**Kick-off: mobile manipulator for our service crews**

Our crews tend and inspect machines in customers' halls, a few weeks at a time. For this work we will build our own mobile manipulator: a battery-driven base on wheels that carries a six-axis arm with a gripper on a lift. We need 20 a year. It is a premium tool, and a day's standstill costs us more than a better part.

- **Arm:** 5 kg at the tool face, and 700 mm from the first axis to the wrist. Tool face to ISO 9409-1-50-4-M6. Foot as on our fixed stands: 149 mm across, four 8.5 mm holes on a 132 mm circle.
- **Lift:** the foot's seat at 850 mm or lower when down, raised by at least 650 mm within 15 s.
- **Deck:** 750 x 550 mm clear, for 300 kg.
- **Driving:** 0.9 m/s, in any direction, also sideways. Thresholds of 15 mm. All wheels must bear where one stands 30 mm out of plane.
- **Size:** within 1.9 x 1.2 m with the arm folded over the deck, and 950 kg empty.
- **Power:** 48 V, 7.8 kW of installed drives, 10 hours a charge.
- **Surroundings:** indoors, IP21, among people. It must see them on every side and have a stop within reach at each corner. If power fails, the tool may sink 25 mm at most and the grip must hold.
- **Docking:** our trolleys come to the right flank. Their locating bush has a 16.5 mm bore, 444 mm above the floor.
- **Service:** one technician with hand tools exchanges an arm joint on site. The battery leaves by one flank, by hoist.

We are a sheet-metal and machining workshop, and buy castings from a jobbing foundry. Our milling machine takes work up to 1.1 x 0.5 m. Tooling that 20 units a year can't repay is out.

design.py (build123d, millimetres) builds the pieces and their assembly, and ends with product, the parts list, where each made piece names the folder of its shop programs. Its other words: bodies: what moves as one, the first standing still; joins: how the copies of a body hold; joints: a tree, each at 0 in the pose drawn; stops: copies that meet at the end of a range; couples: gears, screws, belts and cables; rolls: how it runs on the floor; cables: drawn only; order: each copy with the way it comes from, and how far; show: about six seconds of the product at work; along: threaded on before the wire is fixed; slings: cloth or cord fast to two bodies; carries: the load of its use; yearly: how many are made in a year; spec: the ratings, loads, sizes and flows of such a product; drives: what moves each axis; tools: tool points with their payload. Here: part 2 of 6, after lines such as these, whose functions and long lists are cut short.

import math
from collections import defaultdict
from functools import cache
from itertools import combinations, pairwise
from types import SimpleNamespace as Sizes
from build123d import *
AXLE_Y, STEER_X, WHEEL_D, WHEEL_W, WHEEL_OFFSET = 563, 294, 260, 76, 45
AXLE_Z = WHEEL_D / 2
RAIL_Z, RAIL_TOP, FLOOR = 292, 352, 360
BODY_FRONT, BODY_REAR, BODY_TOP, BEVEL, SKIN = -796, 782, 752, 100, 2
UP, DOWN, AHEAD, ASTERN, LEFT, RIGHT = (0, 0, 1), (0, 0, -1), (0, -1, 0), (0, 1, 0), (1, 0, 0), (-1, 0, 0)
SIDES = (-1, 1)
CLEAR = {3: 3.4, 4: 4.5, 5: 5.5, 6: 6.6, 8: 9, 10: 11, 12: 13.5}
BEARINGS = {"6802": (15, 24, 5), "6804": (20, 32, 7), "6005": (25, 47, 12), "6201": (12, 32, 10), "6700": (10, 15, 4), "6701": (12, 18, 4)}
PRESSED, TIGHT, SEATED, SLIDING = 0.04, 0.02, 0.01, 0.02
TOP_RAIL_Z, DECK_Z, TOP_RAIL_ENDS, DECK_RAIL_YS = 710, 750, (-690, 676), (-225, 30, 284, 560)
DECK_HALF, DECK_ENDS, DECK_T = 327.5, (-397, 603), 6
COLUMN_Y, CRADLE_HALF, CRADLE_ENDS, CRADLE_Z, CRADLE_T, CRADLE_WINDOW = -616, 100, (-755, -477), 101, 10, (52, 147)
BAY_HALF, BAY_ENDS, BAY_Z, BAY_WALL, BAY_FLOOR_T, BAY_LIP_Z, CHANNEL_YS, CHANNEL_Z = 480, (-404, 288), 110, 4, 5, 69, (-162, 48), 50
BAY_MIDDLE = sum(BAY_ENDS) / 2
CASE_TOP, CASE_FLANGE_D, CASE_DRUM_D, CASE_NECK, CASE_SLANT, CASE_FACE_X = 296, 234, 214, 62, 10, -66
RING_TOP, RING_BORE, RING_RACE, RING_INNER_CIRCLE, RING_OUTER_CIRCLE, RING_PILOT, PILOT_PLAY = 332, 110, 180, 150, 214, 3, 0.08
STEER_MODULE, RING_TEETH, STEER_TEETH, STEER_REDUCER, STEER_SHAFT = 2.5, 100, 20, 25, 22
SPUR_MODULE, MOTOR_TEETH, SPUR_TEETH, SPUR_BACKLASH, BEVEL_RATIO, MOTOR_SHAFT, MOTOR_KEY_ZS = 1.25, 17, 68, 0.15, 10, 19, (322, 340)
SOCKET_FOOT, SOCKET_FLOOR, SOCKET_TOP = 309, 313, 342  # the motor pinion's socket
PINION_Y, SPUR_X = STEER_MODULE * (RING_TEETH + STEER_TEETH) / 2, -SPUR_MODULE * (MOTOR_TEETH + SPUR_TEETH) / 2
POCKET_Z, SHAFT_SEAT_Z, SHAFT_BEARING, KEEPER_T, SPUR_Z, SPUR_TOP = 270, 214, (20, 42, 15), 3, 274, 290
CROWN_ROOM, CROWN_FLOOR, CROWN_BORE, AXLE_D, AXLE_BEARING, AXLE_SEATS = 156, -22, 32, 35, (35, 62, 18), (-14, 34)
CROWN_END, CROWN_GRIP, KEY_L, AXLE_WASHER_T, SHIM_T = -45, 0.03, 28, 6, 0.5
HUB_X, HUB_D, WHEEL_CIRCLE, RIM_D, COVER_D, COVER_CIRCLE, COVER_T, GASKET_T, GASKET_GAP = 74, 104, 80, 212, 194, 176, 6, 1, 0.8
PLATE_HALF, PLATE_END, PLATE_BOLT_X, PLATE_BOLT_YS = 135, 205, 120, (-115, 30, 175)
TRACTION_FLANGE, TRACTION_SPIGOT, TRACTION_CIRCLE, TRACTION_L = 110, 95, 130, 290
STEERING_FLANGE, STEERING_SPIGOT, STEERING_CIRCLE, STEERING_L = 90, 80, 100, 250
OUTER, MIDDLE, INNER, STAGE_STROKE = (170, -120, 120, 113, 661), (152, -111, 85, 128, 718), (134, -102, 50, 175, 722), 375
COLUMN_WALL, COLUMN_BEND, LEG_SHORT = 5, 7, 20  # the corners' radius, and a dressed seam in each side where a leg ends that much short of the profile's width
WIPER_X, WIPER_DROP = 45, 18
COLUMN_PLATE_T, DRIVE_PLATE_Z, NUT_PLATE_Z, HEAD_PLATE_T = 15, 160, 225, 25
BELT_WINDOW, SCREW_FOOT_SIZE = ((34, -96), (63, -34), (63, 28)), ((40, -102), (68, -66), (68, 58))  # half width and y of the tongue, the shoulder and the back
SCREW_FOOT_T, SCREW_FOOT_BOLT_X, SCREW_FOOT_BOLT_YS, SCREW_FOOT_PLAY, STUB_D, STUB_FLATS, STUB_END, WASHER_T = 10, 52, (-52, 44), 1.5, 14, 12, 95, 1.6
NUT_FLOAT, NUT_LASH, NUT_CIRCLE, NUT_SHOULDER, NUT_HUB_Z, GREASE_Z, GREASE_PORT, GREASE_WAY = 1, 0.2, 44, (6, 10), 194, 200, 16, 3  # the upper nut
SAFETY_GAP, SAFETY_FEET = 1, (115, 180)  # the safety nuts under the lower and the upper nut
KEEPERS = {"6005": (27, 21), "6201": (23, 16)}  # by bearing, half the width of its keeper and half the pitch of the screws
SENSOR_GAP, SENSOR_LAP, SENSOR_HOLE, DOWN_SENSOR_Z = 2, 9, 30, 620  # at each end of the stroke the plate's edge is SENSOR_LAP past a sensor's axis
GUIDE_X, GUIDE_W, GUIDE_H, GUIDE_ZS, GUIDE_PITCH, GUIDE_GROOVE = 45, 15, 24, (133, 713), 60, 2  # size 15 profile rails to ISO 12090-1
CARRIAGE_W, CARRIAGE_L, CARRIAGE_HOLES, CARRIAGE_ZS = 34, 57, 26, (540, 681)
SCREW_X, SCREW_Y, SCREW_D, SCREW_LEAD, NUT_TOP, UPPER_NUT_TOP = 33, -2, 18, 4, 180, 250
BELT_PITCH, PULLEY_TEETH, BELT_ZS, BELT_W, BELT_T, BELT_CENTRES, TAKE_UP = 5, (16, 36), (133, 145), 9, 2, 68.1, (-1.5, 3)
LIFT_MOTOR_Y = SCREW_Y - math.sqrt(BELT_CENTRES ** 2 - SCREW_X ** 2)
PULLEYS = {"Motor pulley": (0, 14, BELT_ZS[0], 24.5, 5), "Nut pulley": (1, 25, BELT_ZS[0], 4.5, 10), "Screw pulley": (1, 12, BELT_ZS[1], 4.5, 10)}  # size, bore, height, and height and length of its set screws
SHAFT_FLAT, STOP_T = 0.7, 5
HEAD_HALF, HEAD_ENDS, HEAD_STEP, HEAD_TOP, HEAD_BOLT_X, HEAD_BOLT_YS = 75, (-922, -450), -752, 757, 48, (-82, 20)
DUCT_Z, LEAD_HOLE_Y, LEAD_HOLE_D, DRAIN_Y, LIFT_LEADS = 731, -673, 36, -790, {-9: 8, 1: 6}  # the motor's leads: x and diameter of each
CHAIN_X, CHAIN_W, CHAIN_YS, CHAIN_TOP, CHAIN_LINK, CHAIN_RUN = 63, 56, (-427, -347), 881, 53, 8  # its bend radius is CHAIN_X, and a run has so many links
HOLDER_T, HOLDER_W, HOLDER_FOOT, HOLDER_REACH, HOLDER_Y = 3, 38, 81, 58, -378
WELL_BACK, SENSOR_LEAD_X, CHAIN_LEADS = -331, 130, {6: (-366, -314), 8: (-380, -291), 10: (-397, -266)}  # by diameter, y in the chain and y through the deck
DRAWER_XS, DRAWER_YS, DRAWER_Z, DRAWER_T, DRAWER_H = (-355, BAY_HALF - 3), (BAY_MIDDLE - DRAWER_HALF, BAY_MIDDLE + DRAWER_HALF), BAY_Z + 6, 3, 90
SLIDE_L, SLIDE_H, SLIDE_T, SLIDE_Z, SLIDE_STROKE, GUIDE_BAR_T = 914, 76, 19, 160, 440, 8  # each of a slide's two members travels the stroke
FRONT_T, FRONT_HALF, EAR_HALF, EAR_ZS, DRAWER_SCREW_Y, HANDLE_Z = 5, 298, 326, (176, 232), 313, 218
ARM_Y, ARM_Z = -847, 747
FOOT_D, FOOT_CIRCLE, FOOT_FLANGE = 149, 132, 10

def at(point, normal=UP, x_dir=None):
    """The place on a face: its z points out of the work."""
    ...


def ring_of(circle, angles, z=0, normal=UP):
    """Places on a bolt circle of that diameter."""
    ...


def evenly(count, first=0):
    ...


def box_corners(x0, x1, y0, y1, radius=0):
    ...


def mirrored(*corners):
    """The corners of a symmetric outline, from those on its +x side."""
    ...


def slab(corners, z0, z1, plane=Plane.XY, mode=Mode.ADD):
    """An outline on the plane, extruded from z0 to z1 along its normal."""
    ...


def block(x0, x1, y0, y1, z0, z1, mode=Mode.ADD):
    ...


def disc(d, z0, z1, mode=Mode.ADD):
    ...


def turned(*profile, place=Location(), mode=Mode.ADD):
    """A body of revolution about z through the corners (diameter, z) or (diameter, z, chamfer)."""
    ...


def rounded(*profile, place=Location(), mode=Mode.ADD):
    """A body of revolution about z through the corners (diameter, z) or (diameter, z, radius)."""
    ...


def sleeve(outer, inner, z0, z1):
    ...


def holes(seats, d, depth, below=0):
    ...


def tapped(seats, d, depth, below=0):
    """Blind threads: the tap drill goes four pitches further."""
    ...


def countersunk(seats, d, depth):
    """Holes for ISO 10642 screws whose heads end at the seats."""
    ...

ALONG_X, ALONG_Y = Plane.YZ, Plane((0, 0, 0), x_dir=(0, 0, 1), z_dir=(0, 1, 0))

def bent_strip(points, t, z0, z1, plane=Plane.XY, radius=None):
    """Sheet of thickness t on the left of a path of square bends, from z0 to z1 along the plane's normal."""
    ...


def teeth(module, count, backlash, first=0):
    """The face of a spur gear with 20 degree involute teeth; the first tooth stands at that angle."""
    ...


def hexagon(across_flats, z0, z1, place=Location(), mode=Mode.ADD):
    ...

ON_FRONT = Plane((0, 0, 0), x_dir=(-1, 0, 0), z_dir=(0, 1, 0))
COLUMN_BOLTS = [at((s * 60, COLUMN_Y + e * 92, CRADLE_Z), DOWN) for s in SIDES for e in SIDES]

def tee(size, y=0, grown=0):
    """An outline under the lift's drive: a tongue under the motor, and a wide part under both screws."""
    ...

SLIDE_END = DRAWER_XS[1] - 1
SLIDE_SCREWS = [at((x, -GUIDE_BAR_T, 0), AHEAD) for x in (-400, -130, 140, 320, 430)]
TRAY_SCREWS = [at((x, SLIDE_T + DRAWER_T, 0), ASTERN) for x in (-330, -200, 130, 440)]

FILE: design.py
def make_guide_bar():
    """Stands on the bay's floor and carries a drawer slide."""
    with BuildPart() as bar:
        block(SLIDE_END - SLIDE_L, SLIDE_END - 12, -GUIDE_BAR_T, 0, BAY_Z - SLIDE_Z, SLIDE_Z - BAY_Z)
        holes(SLIDE_SCREWS, CLEAR[6], GUIDE_BAR_T)
    return bar.part


def make_bay_lug():
    """A jamb beside the drawer, for one of its two screws."""
    with BuildPart() as jamb:
        slab(box_corners(FRONT_HALF + 2, BAY_ENDS[1] - BAY_MIDDLE - BAY_WALL, BAY_Z + BAY_WALL, RAIL_Z - BAY_WALL, BAY_WALL + 1), DRAWER_XS[1] - 10, DRAWER_XS[1], Plane.YZ)
        holes([at((DRAWER_XS[1], DRAWER_SCREW_Y, (BAY_Z + RAIL_Z) / 2), LEFT)], 8, 10)
    return jamb.part


def make_channel():
    top = BAY_Z - BAY_FLOOR_T
    with BuildPart() as channel:
        bent_strip([(CHANNEL_YS[0], top), (CHANNEL_YS[0], CHANNEL_Z), (CHANNEL_YS[1], CHANNEL_Z), (CHANNEL_YS[1], top)], 4, 3 - BAY_HALF, BAY_HALF - 3, Plane.YZ)
    return channel.part


def make_channel_end():
    with BuildPart() as plate:
        slab([(CHANNEL_YS[0], CHANNEL_Z, 6), (CHANNEL_YS[1], CHANNEL_Z, 6), (CHANNEL_YS[1], BAY_Z - BAY_FLOOR_T), (CHANNEL_YS[0], BAY_Z - BAY_FLOOR_T)], -1.5, 1.5, Plane.YZ)
    return plate.part


def slide_member(start, web, flanges, height, inside):
    """A channel from start to the drawer's front: its web and flanges lie between these distances from the guide bar."""
    block(start, SLIDE_END, *web, -height / 2, height / 2)
    for s in SIDES:
        block(start, SLIDE_END, *flanges, s * inside / 2, s * height / 2)


def make_outer_slide():
    # The slides' balls and their lock's lever are not drawn
    start = SLIDE_END - SLIDE_L
    with BuildPart() as member:
        slide_member(start, (0, 4), (0, 17), SLIDE_H, 66.1)
        block(start, start + 4, 0, 17, -SLIDE_H / 2, SLIDE_H / 2)
        block(start + 24 + SLIDE_STROKE, start + 44 + SLIDE_STROKE, 4, 7.5, 10, 20)
        holes(SLIDE_SCREWS, 6, 4, GUIDE_BAR_T)
    return member.part


def make_middle_slide():
    start = SLIDE_END - SLIDE_L + 4
    with BuildPart() as member:
        slide_member(start, (8, 11), (4.05, 16), 66, 50.1)
        block(start, start + 4, 8, 16, -33, 33)
        block(start, start + 20, 4.5, 8, 10, 20)
        block(start + 24 + SLIDE_STROKE, start + 44 + SLIDE_STROKE, 11, 14.5, 8, 16)
    return member.part


def make_inner_slide():
    start = SLIDE_END - SLIDE_L + 8
    with BuildPart() as member:
        slide_member(start, (15, SLIDE_T), (11.05, SLIDE_T), 50, 38)
        block(start, start + 20, 11.5, 15, 8, 16)
        holes(TRAY_SCREWS, 6, 4, DRAWER_T)
    return member.part


# ---------------------------------------------------------------- wheel module

AXLE = Pos(0, 0, AXLE_Z) * Rot(0, 90, 0)
SPUR = Pos(SPUR_X, 0, 0)
COVER = Pos(CASE_FACE_X, 0, AXLE_Z) * Rot(0, -90 - CASE_SLANT, 0)
COVER_SCREWS = [COVER * seat for seat in ring_of(COVER_CIRCLE, evenly(6, 30), COVER_T + GASKET_GAP)]
KEEPER_SCREWS = ring_of(58, evenly(4, 45), POCKET_Z + KEEPER_T - 0.2)
RING_OUTER_BOLTS, RING_INNER_BOLTS = ring_of(RING_OUTER_CIRCLE, evenly(8, 22.5), 319), ring_of(RING_INNER_CIRCLE, evenly(8, 22.5), RAIL_TOP)
WHEEL_BOLTS = [AXLE * seat for seat in ring_of(WHEEL_CIRCLE, evenly(6), HUB_X + 6)]
PLATE_BOLTS = [Pos(s * PLATE_BOLT_X, y, FLOOR) for s in SIDES for y in PLATE_BOLT_YS]
TRACTION_BOLTS = ring_of(TRACTION_CIRCLE, evenly(4, 45), RAIL_TOP + 12)
STEERING = Pos(0, PINION_Y, 0)
STEERING_BOLTS = ring_of(STEERING_CIRCLE, evenly(4, 45), RAIL_TOP + 10)
GUARD_SCREWS = [at((s * 48, PINION_Y, RING_TOP - 6), DOWN) for s in SIDES]
PINION_SET_SCREW = at((MOTOR_SHAFT / 2 + 7.5, 0, sum(MOTOR_KEY_ZS) / 2), LEFT)


def case_body(stock=0):
    """The gear case as cast: drum and neck round the axle, a tapering column, and the flange under the slewing ring."""
    with BuildPart() as casting:
        rounded((0, -95), (CASE_DRUM_D - 18, -95), (CASE_DRUM_D, -6, 8), (106, 0, 4), (96, CASE_NECK + stock), (0, CASE_NECK + stock), place=AXLE)
        with Locations(COVER):
            disc(300, stock, 100, Mode.SUBTRACT)
        sections = [(150, -34, 26, 92), (225, -42.5, 39, 74), (262, -53, 52, 76), (286, -54, 56, 84)]
        loft([Pos(x, 0, z) * Rot(0, 0, 90) * Face(Wire.make_ellipse(across, deep)) for z, x, deep, across in sections])
        rounded((0, 263), (80, 264.5), (CASE_FLANGE_D + 4, 281, 4), (CASE_FLANGE_D + 4, CASE_TOP + stock), (0, CASE_TOP + stock))
    return casting.part


def side_chambers():
    """Cored to both sides of the pinion shaft to keep the walls even, and open to the crown wheel's room."""
    with BuildPart(mode=Mode.PRIVATE) as chambers:
        for side in SIDES:
            rounded((0, 160), (34, 160), (34, 258, 8), (0, 258), place=Pos(-41, side * 48, 0))
    return chambers.part


def make_gear_case():
    """Gears and bearings are packed with grease."""
    outside, width = AXLE_BEARING[1] - PRESSED, AXLE_BEARING[2]
    with BuildPart() as case:
        add(case_body())
        with Locations(COVER):
            disc(COVER_D + 16, 0, 40, Mode.SUBTRACT)
        turned((0, -90), (CROWN_ROOM, -90), (CROWN_ROOM, CROWN_FLOOR), (outside, CROWN_FLOOR), (outside, AXLE_SEATS[0] + width), (outside - 8, AXLE_SEATS[0] + width), (outside - 8, AXLE_SEATS[1]),
               (outside, AXLE_SEATS[1]), (outside, CASE_NECK - 0.5), (outside + 1, CASE_NECK), (0, CASE_NECK), place=AXLE, mode=Mode.SUBTRACT)
        turned((CASE_FLANGE_D, CASE_TOP), (CASE_FLANGE_D, CASE_TOP - 4), (260, CASE_TOP - 4), (260, CASE_TOP), mode=Mode.SUBTRACT)
        disc(36, POCKET_Z, CASE_TOP, Mode.SUBTRACT)
        with Locations(SPUR):
            disc(94, POCKET_Z, CASE_TOP, Mode.SUBTRACT)
            disc(SHAFT_BEARING[1] - PRESSED, SHAFT_SEAT_Z, POCKET_Z, Mode.SUBTRACT)
            disc(36, 198, SHAFT_SEAT_Z, Mode.SUBTRACT)
        tapped([SPUR * seat for seat in KEEPER_SCREWS], 4, 11, KEEPER_T - 0.2)
        add(side_chambers(), mode=Mode.SUBTRACT)
        tapped(RING_OUTER_BOLTS, 8, 20, 23)
        tapped(COVER_SCREWS, 6, 12, COVER_T + GASKET_GAP)
    return case.part


def case_lid(z0, z1, bore=0):
    with BuildPart() as lid:
        sleeve(COVER_D, bore, z0, z1)
        holes(ring_of(COVER_CIRCLE, evenly(6, 30), z1), CLEAR[6], z1 - z0)
    return lid.part


def make_case_cover():
    return case_lid(GASKET_GAP, GASKET_GAP + COVER_T)


def make_case_gasket():
    return case_lid(0, GASKET_T, CROWN_ROOM + 4)


AXLE_END = CROWN_END + 0.5
KEY_END, AXLE_KEYS = AXLE_END + KEY_L, [Rot(0, 0, a) for a in evenly(2)]


def make_axle():
    with BuildPart() as axle:
        turned((0, AXLE_END), (CROWN_BORE + CROWN_GRIP, AXLE_END, 0.5), (CROWN_BORE + CROWN_GRIP, AXLE_SEATS[0] + 1), (AXLE_D + TIGHT, AXLE_SEATS[0] + 1, 0.5), (AXLE_D + TIGHT, AXLE_SEATS[1] + AXLE_BEARING[2]),
               (45, AXLE_SEATS[1] + AXLE_BEARING[2], 1), (45, HUB_X - 10), (HUB_D, HUB_X - 10, 0.5), (HUB_D, HUB_X, 0.5), (39.95, HUB_X), (39.95, HUB_X + 6, 1), (0, HUB_X + 6))
        holes(ring_of(WHEEL_CIRCLE, evenly(6), HUB_X), 10, 10)
        tapped([at((0, 0, AXLE_END), DOWN)], 12, 26)
        for key in AXLE_KEYS:
            slab([(-5, AXLE_END - 1), (5, AXLE_END - 1), (5, KEY_END, 5), (-5, KEY_END, 5)], CROWN_BORE / 2 - 5, CROWN_BORE, Plane(key * Plane.YZ.location), Mode.SUBTRACT)
    return axle.part


def make_axle_key():
    with BuildPart() as key:
        slab([(-4.99, AXLE_END), (4.99, AXLE_END), (4.99, KEY_END, 4.99), (-4.99, KEY_END, 4.99)], CROWN_BORE / 2 - 5, CROWN_BORE / 2 + 3, Plane.YZ)
    return key.part


def end_washer(d, screw, t):
    with BuildPart() as washer:
        sleeve(d, CLEAR[screw], 0, t)
    return washer.part


def make_axle_washer():
    return end_washer(46, 12, AXLE_WASHER_T)


def make_shaft_washer():
    return end_washer(28, 6, 2)


def shim(bore, outside):
    """DIN 988; the thickness is picked at assembly."""
    with BuildPart() as ring:
        sleeve(outside, bore + 0.1, -SHIM_T, 0)
    return ring.part


def make_crown_shim():
    """Sets the bevel set's backlash."""
    return shim(CROWN_BORE, 45)


def make_pinion_shim():
    """Sets the bevel pinion's mounting distance."""
    return shim(SHAFT_BEARING[0], 28)


def taper_cone(bore, outside, width):
    with BuildPart() as cone:
        turned((bore, 0), (bore + 11, 0), (outside - 6, width), (bore, width))
    return cone.part


def taper_cup(bore, outside, width):
    with BuildPart() as cup:
        turned((bore + 11.1, 0), (outside, 0, 0.5), (outside, width), (outside - 5.9, width))
    return cup.part


def make_axle_cone():
    return taper_cone(*AXLE_BEARING)


def make_axle_cup():
    return taper_cup(*AXLE_BEARING)


def make_shaft_cone():
    return taper_cone(*SHAFT_BEARING)


def make_shaft_cup():
    return taper_cup(*SHAFT_BEARING)


def make_axle_spacer():
    """The axle's screw clamps both cones against it; it is faced to give them their preload."""
    low, high = AXLE_SEATS[0] + AXLE_BEARING[2], AXLE_SEATS[1]
    with BuildPart() as spacer:
        turned((AXLE_D + 0.2, low), (44, low, 0.3), (44, high, 0.3), (AXLE_D + 0.2, high))
    return spacer.part


def make_keeper_ring():
    """Takes the bevel pinion's thrust from the upper cup."""
    with BuildPart() as ring:
        sleeve(70, 36, POCKET_Z, POCKET_Z + KEEPER_T)
        countersunk(KEEPER_SCREWS, 4, KEEPER_T)
    return ring.part


def make_shaft_seal():
    with BuildPart() as seal:
        turned((45, CASE_NECK - 8), (48, CASE_NECK - 8), (48, CASE_NECK - 3), (58, CASE_NECK - 3), (58, CASE_NECK - 8), (AXLE_BEARING[1], CASE_NECK - 8), (AXLE_BEARING[1], CASE_NECK), (45, CASE_NECK))
    return seal.part


def make_crown_wheel():
    hub = AXLE_SEATS[0] - SHIM_T
    with BuildPart() as crown:
        turned((CROWN_BORE, CROWN_END), (54, CROWN_END), (60, -36), (108, -36), (112, -44.5), (152, -42), (152, -27), (54, -27), (54, hub), (CROWN_BORE, hub, 0.5))
        with Locations(*AXLE_KEYS):
            block(0, CROWN_BORE / 2 + 3.3, -5, 5, CROWN_END, hub, Mode.SUBTRACT)
    return crown.part


def make_bevel_pinion():
    with BuildPart() as shaft:
        turned((0, AXLE_Z + 56), (16, AXLE_Z + 56), (21, AXLE_Z + 77), (26, AXLE_Z + 82), (26, SHAFT_SEAT_Z - SHIM_T), (20.01, SHAFT_SEAT_Z - SHIM_T), (20.01, POCKET_Z), (19.98, POCKET_Z), (19.98, SPUR_TOP - 0.5, 0.5), (0, SPUR_TOP - 0.5))
        slab(box_corners(-3, 3, SPUR_Z, SPUR_TOP - 2, 2.99), 6.5, 12, Plane.YZ, Mode.SUBTRACT)
        holes([Pos(0, 0, SPUR_TOP)], 6, 17)
    return shaft.part


def make_spur_key():
    with BuildPart() as key:
        slab(box_corners(-2.99, 2.99, SPUR_Z, SPUR_TOP - 2, 2.98), 6.5, 12.5, Plane.YZ)
    return key.part


def make_bearing_spacer():
    """Faced to give the bevel shaft's cones their preload."""
    low, high = SHAFT_SEAT_Z + SHAFT_BEARING[2], POCKET_Z - SHAFT_BEARING[2]
    with BuildPart() as spacer:
        turned((20.2, low), (26, low, 0.3), (26, high, 0.3), (20.2, high))
    return spacer.part


def keyway(bore, z0, z1):
    """For a 6 x 6 key to DIN 6885."""
    block(0, bore / 2 + 2.8, -3, 3, z0, z1, Mode.SUBTRACT)


def make_spur_wheel():
    with BuildPart() as wheel:
        extrude(Pos(0, 0, SPUR_Z) * teeth(SPUR_MODULE, SPUR_TEETH, SPUR_BACKLASH), amount=SPUR_TOP - SPUR_Z, dir=UP)
        disc(27, POCKET_Z, SPUR_Z)
        disc(20, POCKET_Z, SPUR_TOP, Mode.SUBTRACT)
        keyway(20, POCKET_Z, SPUR_TOP)
    return wheel.part


def make_motor_pinion():
    """Shrunk onto the motor's keyed shaft; a set screw bears on the key, and the keyway runs out into a cross hole."""
    run_out = MOTOR_KEY_ZS[0] - 4
    with BuildPart() as pinion:
        extrude(Pos(0, 0, SPUR_Z - 1) * teeth(SPUR_MODULE, MOTOR_TEETH, SPUR_BACKLASH), amount=SPUR_TOP - SPUR_Z + 2, dir=UP)
        turned((0, SPUR_TOP + 1), (18, SPUR_TOP + 1), (18, SOCKET_FOOT), (34, SOCKET_FOOT, 1), (34, SOCKET_TOP, 0.5), (MOTOR_SHAFT, SOCKET_TOP, 0.5), (MOTOR_SHAFT, SOCKET_FLOOR), (0, SOCKET_FLOOR))
        holes([PINION_SET_SCREW], 5, 10)
        holes([at((17, 0, run_out), LEFT)], 8, 10)
        keyway(MOTOR_SHAFT, run_out, SOCKET_TOP)
    return pinion.part


def make_steering_pinion():
    with BuildPart() as pinion:
        extrude(Pos(0, 0, 299) * teeth(STEER_MODULE, STEER_TEETH, 0.2, 180 / STEER_TEETH), amount=30, dir=UP)
        disc(STEER_SHAFT, 299, 329, Mode.SUBTRACT)
        keyway(STEER_SHAFT, 299, 329)
    return pinion.part


def make_pinion_guard():
    """Keeps fingers out of the steering mesh; the slewing ring runs past its open side."""
    with BuildPart() as guard:
        slab(box_corners(-56, 56, PINION_Y - 9, PINION_Y + 9, 8), RING_TOP - 6, RING_TOP)
        with Locations(STEERING):
            disc(72, 293, RING_TOP)
            disc(64, 296, RING_TOP, Mode.SUBTRACT)
            disc(12, 293, 296, Mode.SUBTRACT)
        turned((0, 293), (246, 293), (246, 296), (260, 296), (260, RING_TOP), (0, RING_TOP), mode=Mode.SUBTRACT)
        holes(GUARD_SCREWS, CLEAR[5], 6)
    return guard.part


def make_slewing_outer_ring():
    with BuildPart() as ring:
        extrude(Pos(0, 0, 301) * teeth(STEER_MODULE, RING_TEETH, 0.2), amount=27, dir=UP)
        sleeve(242, CASE_FLANGE_D + PILOT_PLAY, CASE_TOP - 2, CASE_TOP)
        disc(242, CASE_TOP, 301)
        turned((0, CASE_TOP), (RING_RACE + 0.1, CASE_TOP), (RING_RACE + 0.1, 308), (RING_RACE + 14.1, 315), (RING_RACE + 0.1, 322), (RING_RACE + 0.1, 328), (0, 328), mode=Mode.SUBTRACT)
        holes(RING_OUTER_BOLTS, CLEAR[8], 23)
        holes(RING_OUTER_BOLTS, 14, 9, -9)
    return ring.part


def make_slewing_inner_ring():
    with BuildPart() as ring:
        turned((RING_BORE, 300), (RING_RACE, 300), (RING_RACE, 308.05), (RING_RACE + 13.9, 315), (RING_RACE, 321.95), (RING_RACE, RING_TOP + RING_PILOT, 0.5), (RING_BORE, RING_TOP + RING_PILOT))
        holes(RING_INNER_BOLTS, 8, 25, RAIL_TOP - RING_TOP - RING_PILOT)
    return ring.part


def make_module_plate():
    """The recess centres the slewing ring under the traction motor's seat, and so sets both meshes."""
    with BuildPart() as plate:
        slab(box_corners(-PLATE_HALF, PLATE_HALF, -PLATE_HALF, PLATE_END, 10), RING_TOP, RAIL_TOP)
        holes([at((0, 0, RING_TOP), DOWN)], RING_RACE + PILOT_PLAY, RING_PILOT)
        holes([Pos(0, 0, RAIL_TOP)], TRACTION_SPIGOT, 20)
        holes([Pos(0, PINION_Y, RAIL_TOP)], STEERING_SPIGOT, 20)
        for seats, d in ((RING_INNER_BOLTS, CLEAR[8]), (PLATE_BOLTS, 10), (TRACTION_BOLTS, 8), ([STEERING * seat for seat in STEERING_BOLTS], 6), (GUARD_SCREWS, 5)):
            holes(seats, d, 40)
    return plate.part


def servo_case(flange, flange_t, spigot, bolts, bolt_hole, sections, shaft, z0=RAIL_TOP):
    """A servo motor standing on its flange: sections are (width, length) upward, with the corners left free for the key. Two sockets stand on its tail."""
    with BuildPart() as case:
        slab(box_corners(-flange / 2, flange / 2, -flange / 2, flange / 2, flange / 14), z0, z0 + flange_t)
        disc(spigot - 0.04, z0 - 3, z0)
        z = z0 + flange_t
        for width, length in sections:
            slab(mirrored((0.22 * width, -width / 2), (width / 2, -0.22 * width), (width / 2, 0.22 * width), (0.22 * width, width / 2)), z, z + length)
            z += length
        with Locations(*((s * flange / 5, 0, 0) for s in SIDES)):
            disc(flange / 4.5, z, z + 14)
        holes(bolts, bolt_hole, flange_t)
        disc(shaft + 0.06, z0 - 3, z0 + 20, Mode.SUBTRACT)
        disc(0.5 * flange + 0.1, z0 + 20, z - 40, Mode.SUBTRACT)
    return case.part


def make_traction_motor():
    return servo_case(TRACTION_FLANGE, 12, TRACTION_SPIGOT, TRACTION_BOLTS, CLEAR[8], ((106, TRACTION_L - 102), (100, 55), (90, 35)), 25)


def make_traction_rotor():
    with BuildPart() as rotor:
        turned((0, 314), (MOTOR_SHAFT + TIGHT, 314, 0.5), (MOTOR_SHAFT + TIGHT, 342), (25, 342), (25, RAIL_TOP + 20.05), (55, RAIL_TOP + 20.05), (55, RAIL_TOP + TRACTION_L - 40.05), (0, RAIL_TOP + TRACTION_L - 40.05))
        block(6, MOTOR_SHAFT / 2 + 2.5, -2.99, 2.99, *MOTOR_KEY_ZS)
    return rotor.part


def make_steering_motor():
    return servo_case(STEERING_FLANGE, 10, STEERING_SPIGOT, STEERING_BOLTS, CLEAR[6], ((80, 70), (72, 15), (80, STEERING_L - 130), (70, 35)), 30)


def make_steering_output():
    with BuildPart() as output:
        turned((0, 299.5), (STEER_SHAFT - 0.02, 299.5, 0.5), (STEER_SHAFT - 0.02, 329), (30, 329), (30, RAIL_TOP + 20.05), (45, RAIL_TOP + 20.05), (45, RAIL_TOP + STEERING_L - 40.05), (0, RAIL_TOP + STEERING_L - 40.05))
        block(9, 13.5, -2.99, 2.99, 301, 326)
        holes([at((0, 0, 299), DOWN)], 6, 17)
    return output.part


WHEEL_IN, WHEEL_OUT = WHEEL_OFFSET - WHEEL_W / 2, WHEEL_OFFSET + WHEEL_W / 2


def make_wheel_rim():
    with BuildPart() as rim:
        rounded((40, HUB_X), (124, HUB_X, 4), (140, HUB_X - 8, 4), (RIM_D - 22, HUB_X - 8, 5), (RIM_D - 18, WHEEL_IN), (RIM_D, WHEEL_IN), (RIM_D, WHEEL_OUT), (RIM_D - 14, WHEEL_OUT, 2), (RIM_D - 22, HUB_X, 3),
                (144, HUB_X, 4), (126, HUB_X + 6, 4), (40, HUB_X + 6))
        holes(ring_of(WHEEL_CIRCLE, evenly(6), HUB_X + 6), CLEAR[10], 6)
    return rim.part


def make_tyre():
    with BuildPart() as tyre:
        rounded((RIM_D, WHEEL_IN), (WHEEL_D, WHEEL_IN, 7), (WHEEL_D, WHEEL_OUT, 7), (RIM_D, WHEEL_OUT))
    return tyre.part


# ---------------------------------------------------------------- lift; x and y are from the column's middle

COLUMN = Pos(0, COLUMN_Y, 0)
STANDING, TURNING, LIFT_MOTOR = Pos(-SCREW_X, SCREW_Y, 0), Pos(SCREW_X, SCREW_Y, 0), Pos(0, LIFT_MOTOR_Y, 0)
LIFT_MOTOR_Z, HEAD_PLATE_Z = DRIVE_PLATE_Z + COLUMN_PLATE_T, INNER[4] - HEAD_PLATE_T
LIFT_MOTOR_BOLTS = ring_of(70, evenly(4, 45), DRIVE_PLATE_Z, DOWN)
LIFT_SEATS = {"6005": STANDING * at((0, 0, DRIVE_PLATE_Z), DOWN, LEFT), "6201": TURNING * Pos(0, 0, LIFT_MOTOR_Z)}
NUT_BOLTS = [TURNING * seat for seat in ring_of(NUT_CIRCLE, evenly(4, 45), NUT_PLATE_Z - NUT_SHOULDER[1], DOWN)]
SCREW_FOOT_Z, NUT_SEAT_TOP, SCREW_SEAT_Z = OUTER[3] - SCREW_FOOT_T, DRIVE_PLATE_Z + BEARINGS["6005"][2], LIFT_MOTOR_Z - BEARINGS["6201"][2]
SCREW_FOOT_BOLTS = [at((s * SCREW_FOOT_BOLT_X, y, SCREW_FOOT_Z), DOWN) for s in SIDES for y in SCREW_FOOT_BOLT_YS]
STUB_NIPPLE, NUT_NIPPLE, PULLEY_BOLT = at((0, 0, STUB_END), DOWN), at((15, 0, GREASE_Z), LEFT), at((0, 0, BELT_ZS[1] - 1), DOWN)
HEAD_BOLTS = [Pos(s * HEAD_BOLT_X, COLUMN_Y + y, HEAD_TOP) for s in SIDES for y in HEAD_BOLT_YS]
ARM_BOLTS = [Pos(0, ARM_Y, ARM_Z) * seat for seat in ring_of(FOOT_CIRCLE, evenly(4, 45), FOOT_FLANGE)]
ARM_DOWELS = [Pos(0, ARM_Y, ARM_Z) * seat for seat in ring_of(120, (0, 180))]
APRON_BOLTS = [at((s * 45, -736, INNER[4] - 57 + 6), DOWN) for s in SIDES]
ARM_PLUG, PLUG_SCREW, NOSE_SCREW = Pos(0, -752, DUCT_Z), Pos(-15, 0, 4), at((0, HEAD_ENDS[0], (INNER[4] + ARM_Z) / 2), AHEAD)
END_SENSORS = [at((0, OUTER[2], z), ASTERN) for z in (MIDDLE[3] + STAGE_STROKE - SENSOR_LAP, DOWN_SENSOR_Z)]
SENSOR_WINDOW = at((0, MIDDLE[2], DOWN_SENSOR_Z + SENSOR_HOLE / 2 - SENSOR_LAP), ASTERN)
WELL_BUSHES = [at((s * SENSOR_LEAD_X, WELL_BACK - SKIN, seat.position.Z), AHEAD) for s, seat in zip(SIDES, END_SENSORS)]

# The chain's two holders: the origin lies on the chain's flank, and +y leads over its end
HOLDERS = {"Chain holder": Pos(CHAIN_X, CHAIN_YS[0] - HOLDER_T, 0), "Black chain holder": Pos(-CHAIN_X - CHAIN_W / 2, HOLDER_Y, 0) * Rot(0, 0, -90)}
CHAIN_BOLTS = [Pos(0, y, CHAIN_TOP + HOLDER_T) for y in (19, 44)]
CHAIN_LOOP_Z, CHAIN_BRACKET_Z = CHAIN_TOP - CHAIN_RUN * CHAIN_LINK, CHAIN_TOP - CHAIN_LINK + 12
DECK_GLANDS = {d: Pos(-CHAIN_X, y, DECK_Z + DECK_T) for d, (_, y) in CHAIN_LEADS.items()}

# A rail's origin lies on its foot and a carriage's on its rail's; their +y points astern
GUIDE_SCREWS = [at((0, GUIDE_W - 5.3, z), ASTERN) for z in range(GUIDE_ZS[0] + 20, GUIDE_ZS[1], GUIDE_PITCH)]
CARRIAGE_SCREWS = [at((s * CARRIAGE_HOLES / 2, GUIDE_H + 8, e * CARRIAGE_HOLES / 2), ASTERN) for s in SIDES for e in SIDES]


def holder_bolts(foot):
    return [Pos(0, -y, foot + HOLDER_T) for y in (43, 68)]


def guide_rails(stage):
    """On the rear face of a moving stage."""
    return [Pos(s * GUIDE_X, stage[2] - GUIDE_GROOVE, 0) for s in SIDES]


def guide_carriages(stage):
    """They carry that stage, and stand at the head of the next one out, so that their span is the same at every height."""
    return [rail * Pos(0, 0, z) for z in CARRIAGE_ZS for rail in guide_rails(stage)]


def keeper_screws(number):
    pitch = KEEPERS[number][1]
    return [Pos(s * pitch, e * pitch, KEEPER_T) for s in SIDES for e in SIDES]


def grease_port(stage):
    """In the left legs of the two moving stages; at full height both lie in line with the upper nut's nipple."""
    return at((stage[0] / 2, SCREW_Y, GREASE_Z + STAGE_STROKE * (stage is MIDDLE)), LEFT)


def side_screws(stage, spots):
    return [at((s * (stage[0] / 2 - 0.2), y, z), (s, 0, 0)) for s in SIDES for y, z in spots]


def plate_screws(stage, z, t=COLUMN_PLATE_T, ys=(-70, -34, 2)):
    return side_screws(stage, [(y, z + t / 2) for y in ys])


def head_screws():
    return plate_screws(INNER, HEAD_PLATE_Z, HEAD_PLATE_T, (-62, -31, 0))


def back_screws(stage):
    """Evenly along both edges of the back plate."""
    low, high = stage[3] + 12, stage[4] - 12
    return side_screws(stage, [(stage[2] - COLUMN_PLATE_T / 2, low + k * (high - low) / 6) for k in range(7)])


def wiper_seat(stage):
    return at((0, stage[1] + 0.2, stage[4] - WIPER_DROP), AHEAD, LEFT)


WIPER_SCREWS = [Pos(s * WIPER_X, 0, 0) for s in SIDES]


def seam_y(stage):
    return stage[1] + stage[0] - LEG_SHORT


def column_profile(stage, screws):
    half, end = stage[0] / 2, seam_y(stage)
    with BuildPart() as shell:
        bent_strip([(-half, end), (-half, stage[1]), (half, stage[1]), (half, end)], COLUMN_WALL, *stage[3:], radius=COLUMN_BEND)
        countersunk(screws, 5, COLUMN_WALL)
        if stage is not INNER:
            countersunk([wiper_seat(stage) * seat for seat in WIPER_SCREWS], 4, COLUMN_WALL)
        if stage is not OUTER:
            holes([grease_port(stage)], GREASE_PORT, COLUMN_WALL)
    return shell.part


def make_port_plug():
    with BuildPart() as plug:
        turned((0, -COLUMN_WALL), (GREASE_PORT + 0.3, -COLUMN_WALL, 0.6), (GREASE_PORT + 0.3, 0), (GREASE_PORT + 3, 0), (GREASE_PORT + 3, 1), (0, 1))
    return plug.part


def column_side(stage):
    """Lengthens a profile's leg to the back plate; turned end for end, it is the other side."""
    half = stage[0] / 2
    with BuildPart() as strip:
        block(half - COLUMN_WALL, half, seam_y(stage), stage[2], *stage[3:])
        countersunk(on_side(back_screws(stage), 1), 5, COLUMN_WALL)
    return strip.part


def make_outer_profile():
    return column_profile(OUTER, plate_screws(OUTER, OUTER[3]))


def make_middle_profile():
    return column_profile(MIDDLE, plate_screws(MIDDLE, DRIVE_PLATE_Z))


def make_inner_profile():
    return column_profile(INNER, plate_screws(INNER, NUT_PLATE_Z) + head_screws())


def make_outer_side():
    return column_side(OUTER)


def make_middle_side():
    return column_side(MIDDLE)


def make_inner_side():
    return column_side(INNER)


def back_plate(stage, low, high, carries=None):
    """Grooves in its rear face lay its own rails parallel; two seats in its front take the carriages of the stage that it carries."""
    half, rear, front = stage[0] / 2 - COLUMN_WALL, stage[2], stage[2] - COLUMN_PLATE_T
    block(-half, half, front, rear, low, high)
    tapped(back_screws(stage), 5, 8.5, COLUMN_WALL - 0.2)
    if stage is not OUTER:
        with Locations(*guide_rails(stage)):
            block(-GUIDE_W / 2 - 0.02, GUIDE_W / 2 + 0.02, 0, GUIDE_GROOVE, low, high, Mode.SUBTRACT)
        holes([rail * seat for rail in guide_rails(stage) for seat in GUIDE_SCREWS], 4, GUIDE_W + COLUMN_PLATE_T)
    if carries:
        for s in SIDES:
            slab(box_corners(CARRIAGE_ZS[0] - CARRIAGE_L / 2 - 9, high + 10, *sorted((s * (GUIDE_X - CARRIAGE_W / 2 - 1), s * (half + 10))), 8), front, front + GUIDE_GROOVE, ALONG_Y, Mode.SUBTRACT)
        bolts = [carriage * seat for carriage in guide_carriages(carries) for seat in CARRIAGE_SCREWS]
        holes(bolts, CLEAR[4], COLUMN_PLATE_T)
        holes(bolts, 8, 6, -6)


def make_outer_back():
    with BuildPart() as plate:
        back_plate(OUTER, OUTER[3], GUIDE_ZS[1] + 2, MIDDLE)
        holes(END_SENSORS, 12, COLUMN_PLATE_T)
    return plate.part


def make_middle_back():
    with BuildPart() as plate:
        back_plate(MIDDLE, *MIDDLE[3:], INNER)
        holes([SENSOR_WINDOW], SENSOR_HOLE, COLUMN_PLATE_T)
    return plate.part


def make_inner_back():
    """It reaches down behind the drive plate, for its rails' sake."""
    with BuildPart() as plate:
        back_plate(INNER, GUIDE_ZS[0] - 2, INNER[4])
    return plate.part

def guide_section(grown=0):
    """A rail with its two raceways."""
    x, top = GUIDE_W / 2 + grown, GUIDE_W + grown
    return mirrored((x, 0), (x, 5 + grown), (x - 2, 7 + grown), (x - 2, 9 - grown), (x, 11 - grown), (x, top))


def make_guide_rail():
    with BuildPart() as rail:
        slab(guide_section(), *GUIDE_ZS)
        holes(GUIDE_SCREWS, CLEAR[4], GUIDE_W)
        holes(GUIDE_SCREWS, 7.5, 6, -6)
    return rail.part


def make_guide_carriage():
    # Its preloaded balls are not drawn
    with BuildPart() as carriage:
        block(-CARRIAGE_W / 2, CARRIAGE_W / 2, 4.3, GUIDE_H, -CARRIAGE_L / 2, CARRIAGE_L / 2)
        slab(guide_section(0.02), -CARRIAGE_L, CARRIAGE_L, mode=Mode.SUBTRACT)
        holes(CARRIAGE_SCREWS, 4, 5.5, 8)
    return carriage.part


def make_wiper():
    """Behind the front wall of a profile; its felt sweeps the next one."""
    with BuildPart() as strip:
        slab(box_corners(-WIPER_X - 8, WIPER_X + 8, -10, 10, 2), 0.2 - COLUMN_WALL - 3.9, 0.2 - COLUMN_WALL)
        holes(WIPER_SCREWS, 4, 10)
    return strip.part


def column_plate(stage, back, z, screws, t=COLUMN_PLATE_T):
    """Fills a profile from its front wall to back."""
    half, front = stage[0] / 2 - COLUMN_WALL - 0.1, stage[1] + COLUMN_WALL + 0.2
    slab(mirrored((half, front, COLUMN_BEND + 1), (half, back, 1)), z, z + t)
    tapped(screws, 5, 8.5, COLUMN_WALL - 0.2)


def make_foot_plate():
    """Its window lays open both belts, the three pulleys and the motor's screws."""
    with BuildPart() as plate:
        column_plate(OUTER, OUTER[2] - COLUMN_PLATE_T - 0.2, OUTER[3], plate_screws(OUTER, OUTER[3]))
        holes([COLUMN.inverse() * seat for seat in COLUMN_BOLTS], 8, 40)
        holes(SCREW_FOOT_BOLTS, 8, COLUMN_PLATE_T, SCREW_FOOT_T)
        slab(tee(BELT_WINDOW), OUTER[3], MIDDLE[3], mode=Mode.SUBTRACT)
    return plate.part


def stub(z0, z1, place=Location(), play=0, mode=Mode.ADD):
    """The standing screw's end, with the two flats that keep it from turning."""
    with BuildSketch(Plane(place).offset(z0)) as end:
        Circle((STUB_D + play) / 2)
        Rectangle(STUB_FLATS + play, 2 * STUB_D, mode=Mode.INTERSECT)
    extrude(end.sketch, amount=z1 - z0, mode=mode)


def make_screw_foot():
    """Carries the standing screw and shuts the foot plate's window. Its bolts have play all round and are tightened with the lift down, when the nut has centred the screw.
    With the lift down it also comes off from below, and the belts then pass under the screw's free end."""
    with BuildPart() as foot:
        slab(tee(SCREW_FOOT_SIZE), SCREW_FOOT_Z, OUTER[3])
        holes(SCREW_FOOT_BOLTS, 8 + 2 * SCREW_FOOT_PLAY, SCREW_FOOT_T)
        stub(SCREW_FOOT_Z, OUTER[3], STANDING, 0.4, Mode.SUBTRACT)
    return foot.part


def make_drive_plate():
    """The motor slides in slots: back to take the belts on, forward to tighten both alike."""
    with BuildPart() as plate:
        column_plate(MIDDLE, INNER[2] - COLUMN_PLATE_T - 2, DRIVE_PLATE_Z, plate_screws(MIDDLE, DRIVE_PLATE_Z))
        for seat, d in ((Location(), 50.6), *((bolt, CLEAR[5]) for bolt in LIFT_MOTOR_BOLTS)):
            with BuildSketch(Plane.XY.offset(DRIVE_PLATE_Z)), Locations((seat.position.X, LIFT_MOTOR_Y + seat.position.Y + sum(TAKE_UP) / 2)):
                SlotCenterToCenter(TAKE_UP[1] - TAKE_UP[0], d, 90)
            extrude(amount=COLUMN_PLATE_T, mode=Mode.SUBTRACT)
        for number, seat in LIFT_SEATS.items():
            holes([seat], BEARINGS[number][1] - SEATED, BEARINGS[number][2])
            holes([seat * screw for screw in keeper_screws(number)], 5, COLUMN_PLATE_T, KEEPER_T)
            holes([seat], BEARINGS[number][1] - 6, COLUMN_PLATE_T)
    return plate.part


def bearing_keeper(number):
    """Holds a bearing's outer ring in the drive plate when the lift is driven down against something."""
    half = KEEPERS[number][0]
    with BuildPart() as keeper:
        slab(box_corners(-half, half, -half, half, 6), 0, KEEPER_T)
        disc(BEARINGS[number][1] - 6, 0, KEEPER_T, Mode.SUBTRACT)
        holes(keeper_screws(number), CLEAR[5], KEEPER_T)
    return keeper.part


def make_nut_keeper():
    return bearing_keeper("6005")


def make_screw_keeper():
    return bearing_keeper("6201")


def make_nut_plate():
    top = Pos(0, 0, NUT_PLATE_Z + COLUMN_PLATE_T)
    with BuildPart() as plate:
        column_plate(INNER, INNER[2] - COLUMN_PLATE_T - 0.2, NUT_PLATE_Z, plate_screws(INNER, NUT_PLATE_Z))
        slab(box_corners(-33, 33, INNER[1] - 10, LIFT_MOTOR_Y + 35, 8), NUT_PLATE_Z, NUT_PLATE_Z + COLUMN_PLATE_T, mode=Mode.SUBTRACT)
        holes([top * STANDING, top * TURNING], 28 + 2 * NUT_FLOAT + 0.4, COLUMN_PLATE_T)
        holes(NUT_BOLTS, 5, 30)
    return plate.part


def make_head_plate():
    """Takes the arm plate's four bolts."""
    with BuildPart() as plate:
        column_plate(INNER, INNER[2] - COLUMN_PLATE_T - 0.2, HEAD_PLATE_Z, head_screws(), HEAD_PLATE_T)
        holes([COLUMN.inverse() * seat for seat in HEAD_BOLTS], 8, HEAD_TOP - HEAD_PLATE_Z)
        holes([Pos(0, LEAD_HOLE_Y - COLUMN_Y, INNER[4])], LEAD_HOLE_D + 14, HEAD_PLATE_T)
    return plate.part


def pulley_screws(name, z=None):
    """Two set screws at right angles, with their tips on the shaft's flats."""
    _, bore, low, height, length = PULLEYS[name]
    return [Rot(0, 0, a) * at((bore / 2 - SHAFT_FLAT + length, 0, height + (low if z is None else z)), LEFT) for a in (-45, 45)]


def pulley_flats(name):
    with Locations(*pulley_screws(name)):
        Box(5, 12, 2 * PULLEYS[name][4], mode=Mode.SUBTRACT)


def make_standing_screw():
    """It stands on its shoulder in the screw foot. Grease from the nipple in its end comes out inside the turning nut when the lift is down."""
    outlet = (BELT_ZS[0] + NUT_TOP) / 2
    with BuildPart() as screw:
        turned((0, STUB_END), (12, STUB_END, 1), (12, OUTER[3]), (SCREW_D, OUTER[3]), (SCREW_D, NUT_TOP + STAGE_STROKE, 1), (0, NUT_TOP + STAGE_STROKE))
        stub(SCREW_FOOT_Z + 2, OUTER[3])
        holes([Pos(0, 0, NUT_TOP + STAGE_STROKE)], 6, 17)
        holes([STUB_NIPPLE], 6, 8)
        holes([STUB_NIPPLE], GREASE_WAY, outlet + GREASE_WAY - STUB_END)
        holes([at((0, SCREW_D / 2, outlet), ASTERN)], GREASE_WAY - 0.5, SCREW_D / 2)
    return screw.part


def safety_nut(d, top, foot):
    """Follows the lift nut above it without load, and catches it if its thread fails."""
    # Drawn in one piece with that nut; in truth its two dogs stand loose in slots
    sleeve(d, SCREW_D + 0.1, foot, top - SAFETY_GAP)
    for s in SIDES:
        block(s * (SCREW_D / 2 + 0.5), s * (d / 2 - 0.8), -2, 2, top - SAFETY_GAP - 1, top + 1)


def make_turning_nut():
    """Its bearing is clamped between the collar and the bearing nut."""
    with BuildPart() as nut:
        turned((SCREW_D + 0.1, BELT_ZS[0] - 1), (24.98, BELT_ZS[0] - 1, 0.5), (24.98, BELT_ZS[0] + BELT_W + 1), (30, BELT_ZS[0] + BELT_W + 1), (30, DRIVE_PLATE_Z), (25 + SEATED, DRIVE_PLATE_Z),
               (25 + SEATED, NUT_SEAT_TOP - 2), (25, NUT_SEAT_TOP - 2), (25, NUT_TOP, 0.5), (SCREW_D + 0.1, NUT_TOP))
        safety_nut(24.9, BELT_ZS[0] - 1, SAFETY_FEET[0])  # the pulley slides on over it
        pulley_flats("Nut pulley")
    return nut.part


def make_bearing_nut():
    with BuildPart() as nut:
        turned((25, 0), (31.5, 0), (38, 2), (38, 7, 0.5), (25, 7))
        with PolarLocations(19, 4):
            Box(4, 5, 30, mode=Mode.SUBTRACT)
    return nut.part


def make_turning_screw():
    """A screw in its lower end clamps the pulley and the bearing against its shoulder."""
    with BuildPart() as screw:
        turned((0, BELT_ZS[1] - 0.5), (11.98, BELT_ZS[1] - 0.5, 0.5), (11.98, SCREW_SEAT_Z), (12 + SEATED, SCREW_SEAT_Z), (12 + SEATED, LIFT_MOTOR_Z), (SCREW_D, LIFT_MOTOR_Z), (SCREW_D, UPPER_NUT_TOP + STAGE_STROKE, 1), (0, UPPER_NUT_TOP + STAGE_STROKE))
        holes([Pos(0, 0, UPPER_NUT_TOP + STAGE_STROKE)], 6, 17)
        holes([PULLEY_BOLT], 6, 14)
        pulley_flats("Screw pulley")
    return screw.part


def make_flange_nut():
    """The nut plate rests on its flange. Four shoulder screws keep it from turning and leave it free to float sideways, so that it follows its screw and the rails alone guide the stage."""
    flange = NUT_PLATE_Z - NUT_SHOULDER[1] + NUT_LASH
    with BuildPart() as nut:
        turned((SCREW_D + 0.1, NUT_HUB_Z), (31, NUT_HUB_Z, 0.5), (31, flange), (56, flange), (56, NUT_PLATE_Z), (28, NUT_PLATE_Z), (28, UPPER_NUT_TOP, 0.5), (SCREW_D + 0.1, UPPER_NUT_TOP))
        safety_nut(31, NUT_HUB_Z, SAFETY_FEET[1])
        for s in SIDES:
            block(s * 24, s * 30, -30, 30, flange, NUT_PLATE_Z, Mode.SUBTRACT)
        holes([TURNING.inverse() * seat for seat in NUT_BOLTS], NUT_SHOULDER[0] + 2 * NUT_FLOAT, NUT_SHOULDER[1])
        holes([NUT_NIPPLE], 10, 2, -2)
        holes([NUT_NIPPLE], 6, 8)
    return nut.part


def make_shoulder_screw():
    d, length = NUT_SHOULDER
    with BuildPart() as screw:
        turned((0, -length - 9.5), (5, -length - 9.5, 0.5), (5, -length), (d, -length), (d, 0), (10, 0), (10, 4.5, 0.5), (0, 4.5))
        hexagon(3, 2, 4.5, mode=Mode.SUBTRACT)
    return screw.part


def make_stop_washer():
    return end_washer(26, 6, STOP_T)


PULLEY_DS = [BELT_PITCH * count / math.pi - 1.2 for count in PULLEY_TEETH]


def pulley_taps(name):
    """The mouths of its set screws' holes, and their depth."""
    size, bore, _, _, length = PULLEYS[name]
    depth = (PULLEY_DS[size] - bore) / 2
    return [seat * Pos(0, 0, depth + SHAFT_FLAT - length) for seat in pulley_screws(name, 0)], depth


def pulley(name, belts=1, hub=0, collar=0):
    """Only the motor's pulley has flanges, so that the belts slide onto the other two."""
    size, bore = PULLEYS[name][:2]
    d, low, high, (mouths, depth) = PULLEY_DS[size], -1, BELT_W + 1 + (belts - 1) * (BELT_ZS[1] - BELT_ZS[0]), pulley_taps(name)
    with BuildPart() as wheel:
        sleeve(d, bore, low, high + hub)
        if collar:
            sleeve(bore + 5, bore, high, high + collar)
        for z in (low, (low + high - 0.8) / 2, high - 0.8) * (belts > 1):
            sleeve(d + 5, d, z, z + 0.8)
        holes(mouths, 4, depth + 1)
    return wheel.part


def make_motor_pulley():
    return pulley("Motor pulley", 2, 6)


def make_nut_pulley():
    return pulley("Nut pulley")


def make_screw_pulley():
    """Its collar bears on the bearing's inner ring."""
    return pulley("Screw pulley", collar=SCREW_SEAT_Z - BELT_ZS[1] - BELT_W - 1)


def make_belt():
    # The teeth of belts and pulleys are not drawn
    with BuildPart() as belt:
        for grown, mode in ((BELT_T, Mode.ADD), (0, Mode.SUBTRACT)):
            small, large = (d / 2 + grown for d in PULLEY_DS)
            lean = math.degrees(math.asin((large - small) / BELT_CENTRES))
            near, far = ([Vector(0, y) + Vector(s * r, 0).rotate(Axis.Z, -s * lean) for s in SIDES] for r, y in ((small, 0), (large, BELT_CENTRES)))
            edges = [Edge.make_three_point_arc(near[0], (0, -small), near[1]), Edge.make_three_point_arc(far[0], (0, BELT_CENTRES + large), far[1]), *map(Edge.make_line, near, far)]
            extrude(Face(Wire.combine(edges)[0]), amount=BELT_W, dir=UP, mode=mode)
    return belt.part


def make_lift_motor():
    return servo_case(60, 8, 50, [Pos(*tuple(seat.position)[:2], LIFT_MOTOR_Z + 8) for seat in LIFT_MOTOR_BOLTS], 5, ((58, 100), (54, 50)), 17, LIFT_MOTOR_Z)


def make_lift_rotor():
    with BuildPart() as rotor:
        turned((0, BELT_ZS[0] - 1), (13.98, BELT_ZS[0] - 1, 0.5), (13.98, DRIVE_PLATE_Z + 1), (17, DRIVE_PLATE_Z + 1), (17, LIFT_MOTOR_Z + 20.05), (30, LIFT_MOTOR_Z + 20.05), (30, LIFT_MOTOR_Z + 117.95), (0, LIFT_MOTOR_Z + 117.95))
        pulley_flats("Motor pulley")
    return rotor.part


SENSOR_REACH = OUTER[2] - MIDDLE[2] - SENSOR_GAP


def make_end_sensor():
    """Both see the aluminium middle back, and conduct, while the lift is free to travel; a broken lead so reads as an end.
    The upper one finds a hole in that plate just short of the bottom; the lower one loses the plate's foot just short of the top."""
    with BuildPart() as sensor:
        turned((0, -SENSOR_REACH), (12, -SENSOR_REACH), (12, 14), (9, 14), (9, 18), (0, 18))
        hexagon(17, 0, 4)
    return sensor.part


def make_arm_plate():
    """The cable duct drains ahead of the column."""
    front, back = HEAD_ENDS
    with BuildPart() as plate:
        slab(mirrored((HEAD_HALF - 12, front), (HEAD_HALF, front + 12), (HEAD_HALF, back)), INNER[4], HEAD_TOP)
        block(-HEAD_HALF, HEAD_HALF, front, HEAD_STEP, ARM_Z, HEAD_TOP, Mode.SUBTRACT)
        slab(box_corners(-24, 24, ARM_Y - 24, LEAD_HOLE_Y + 34, 20), DUCT_Z, HEAD_TOP, mode=Mode.SUBTRACT)
        holes([Pos(0, LEAD_HOLE_Y, ARM_Z)], LEAD_HOLE_D, 30)
        holes([Pos(0, DRAIN_Y, ARM_Z)], 10, 30)
        holes([ARM_PLUG * PLUG_SCREW], 4, 30)
        holes(HEAD_BOLTS + ARM_BOLTS, CLEAR[8], 40)
        holes(ARM_DOWELS, 8, 12)
        tapped([HOLDERS["Chain holder"] * seat for seat in holder_bolts(HEAD_TOP)], 6, 12, HOLDER_T)
        tapped(APRON_BOLTS, 5, 12, 51)
        tapped([NOSE_SCREW], 6, 12)
    return plate.part


def make_column_gland():
    """Seals the lift motor's two leads into the arm plate, and grips them."""
    with BuildPart() as gland:
        turned((0, INNER[4] - DUCT_Z), (LEAD_HOLE_D + 2.5, INNER[4] - DUCT_Z, 2), (LEAD_HOLE_D + 2.5, 0), (LEAD_HOLE_D + 6, 0), (LEAD_HOLE_D + 6, 3, 1), (0, 3))
        for x, d in LIFT_LEADS.items():
            holes([Pos(x, 0, 3)], d + 0.1, 20)
    return gland.part


def make_arm_plug():
    with BuildPart() as plug:
        block(-8, 8, -18, 18, 0, 15)
        block(-21, -8, -7, 7, 0, 4)
        holes([PLUG_SCREW], CLEAR[4], 4)
    return plug.part


def make_apron():
    """Hangs under the arm plate and hides the gap over the outer profile."""
    with BuildPart() as apron:
        block(-65, 65, -743.5, -728.5, INNER[4] - 57, INNER[4])
        holes(APRON_BOLTS, CLEAR[5], 51)
        holes(APRON_BOLTS, 9, 6, -6)
    return apron.part


def chain_holder(foot):
    with BuildPart() as holder:
        bent_strip([(-HOLDER_FOOT, foot), (0, foot), (0, CHAIN_TOP), (HOLDER_REACH, CHAIN_TOP)], HOLDER_T, -HOLDER_W / 2, HOLDER_W / 2, Plane.YZ)
        holes(holder_bolts(foot), CLEAR[6], HOLDER_T)
        holes(CHAIN_BOLTS, CLEAR[5], HOLDER_T)
    return holder.part


def make_chain_holder():
    """Carries the chain's moving end on the arm plate."""
    return chain_holder(HEAD_TOP)


def make_black_chain_holder():
    """Carries the chain's fixed end on the deck."""
    return chain_holder(DECK_Z + DECK_T)


def chain_bracket(x, holder, cheeks):
    """The end of a run: its cheeks begin at these stations, and its bridge is screwed under the holder."""
    half = CHAIN_W / 2
    for y in cheeks:
        slab(mirrored((half, CHAIN_BRACKET_Z), (half, CHAIN_TOP, 4)), y, y + 7, Plane(Pos(x, 0, 0) * ON_FRONT.location))
    block(x + 4 - half, x + half - 4, CHAIN_YS[0], CHAIN_YS[1] - 7, CHAIN_TOP - 6, CHAIN_TOP)
    holes([HOLDERS[holder] * seat for seat in CHAIN_BOLTS], 5, 6, HOLDER_T)


def make_chain_bracket():
    with BuildPart() as bracket:
        chain_bracket(CHAIN_X, "Chain holder", (CHAIN_YS[0], CHAIN_YS[1] - 7))
    return bracket.part
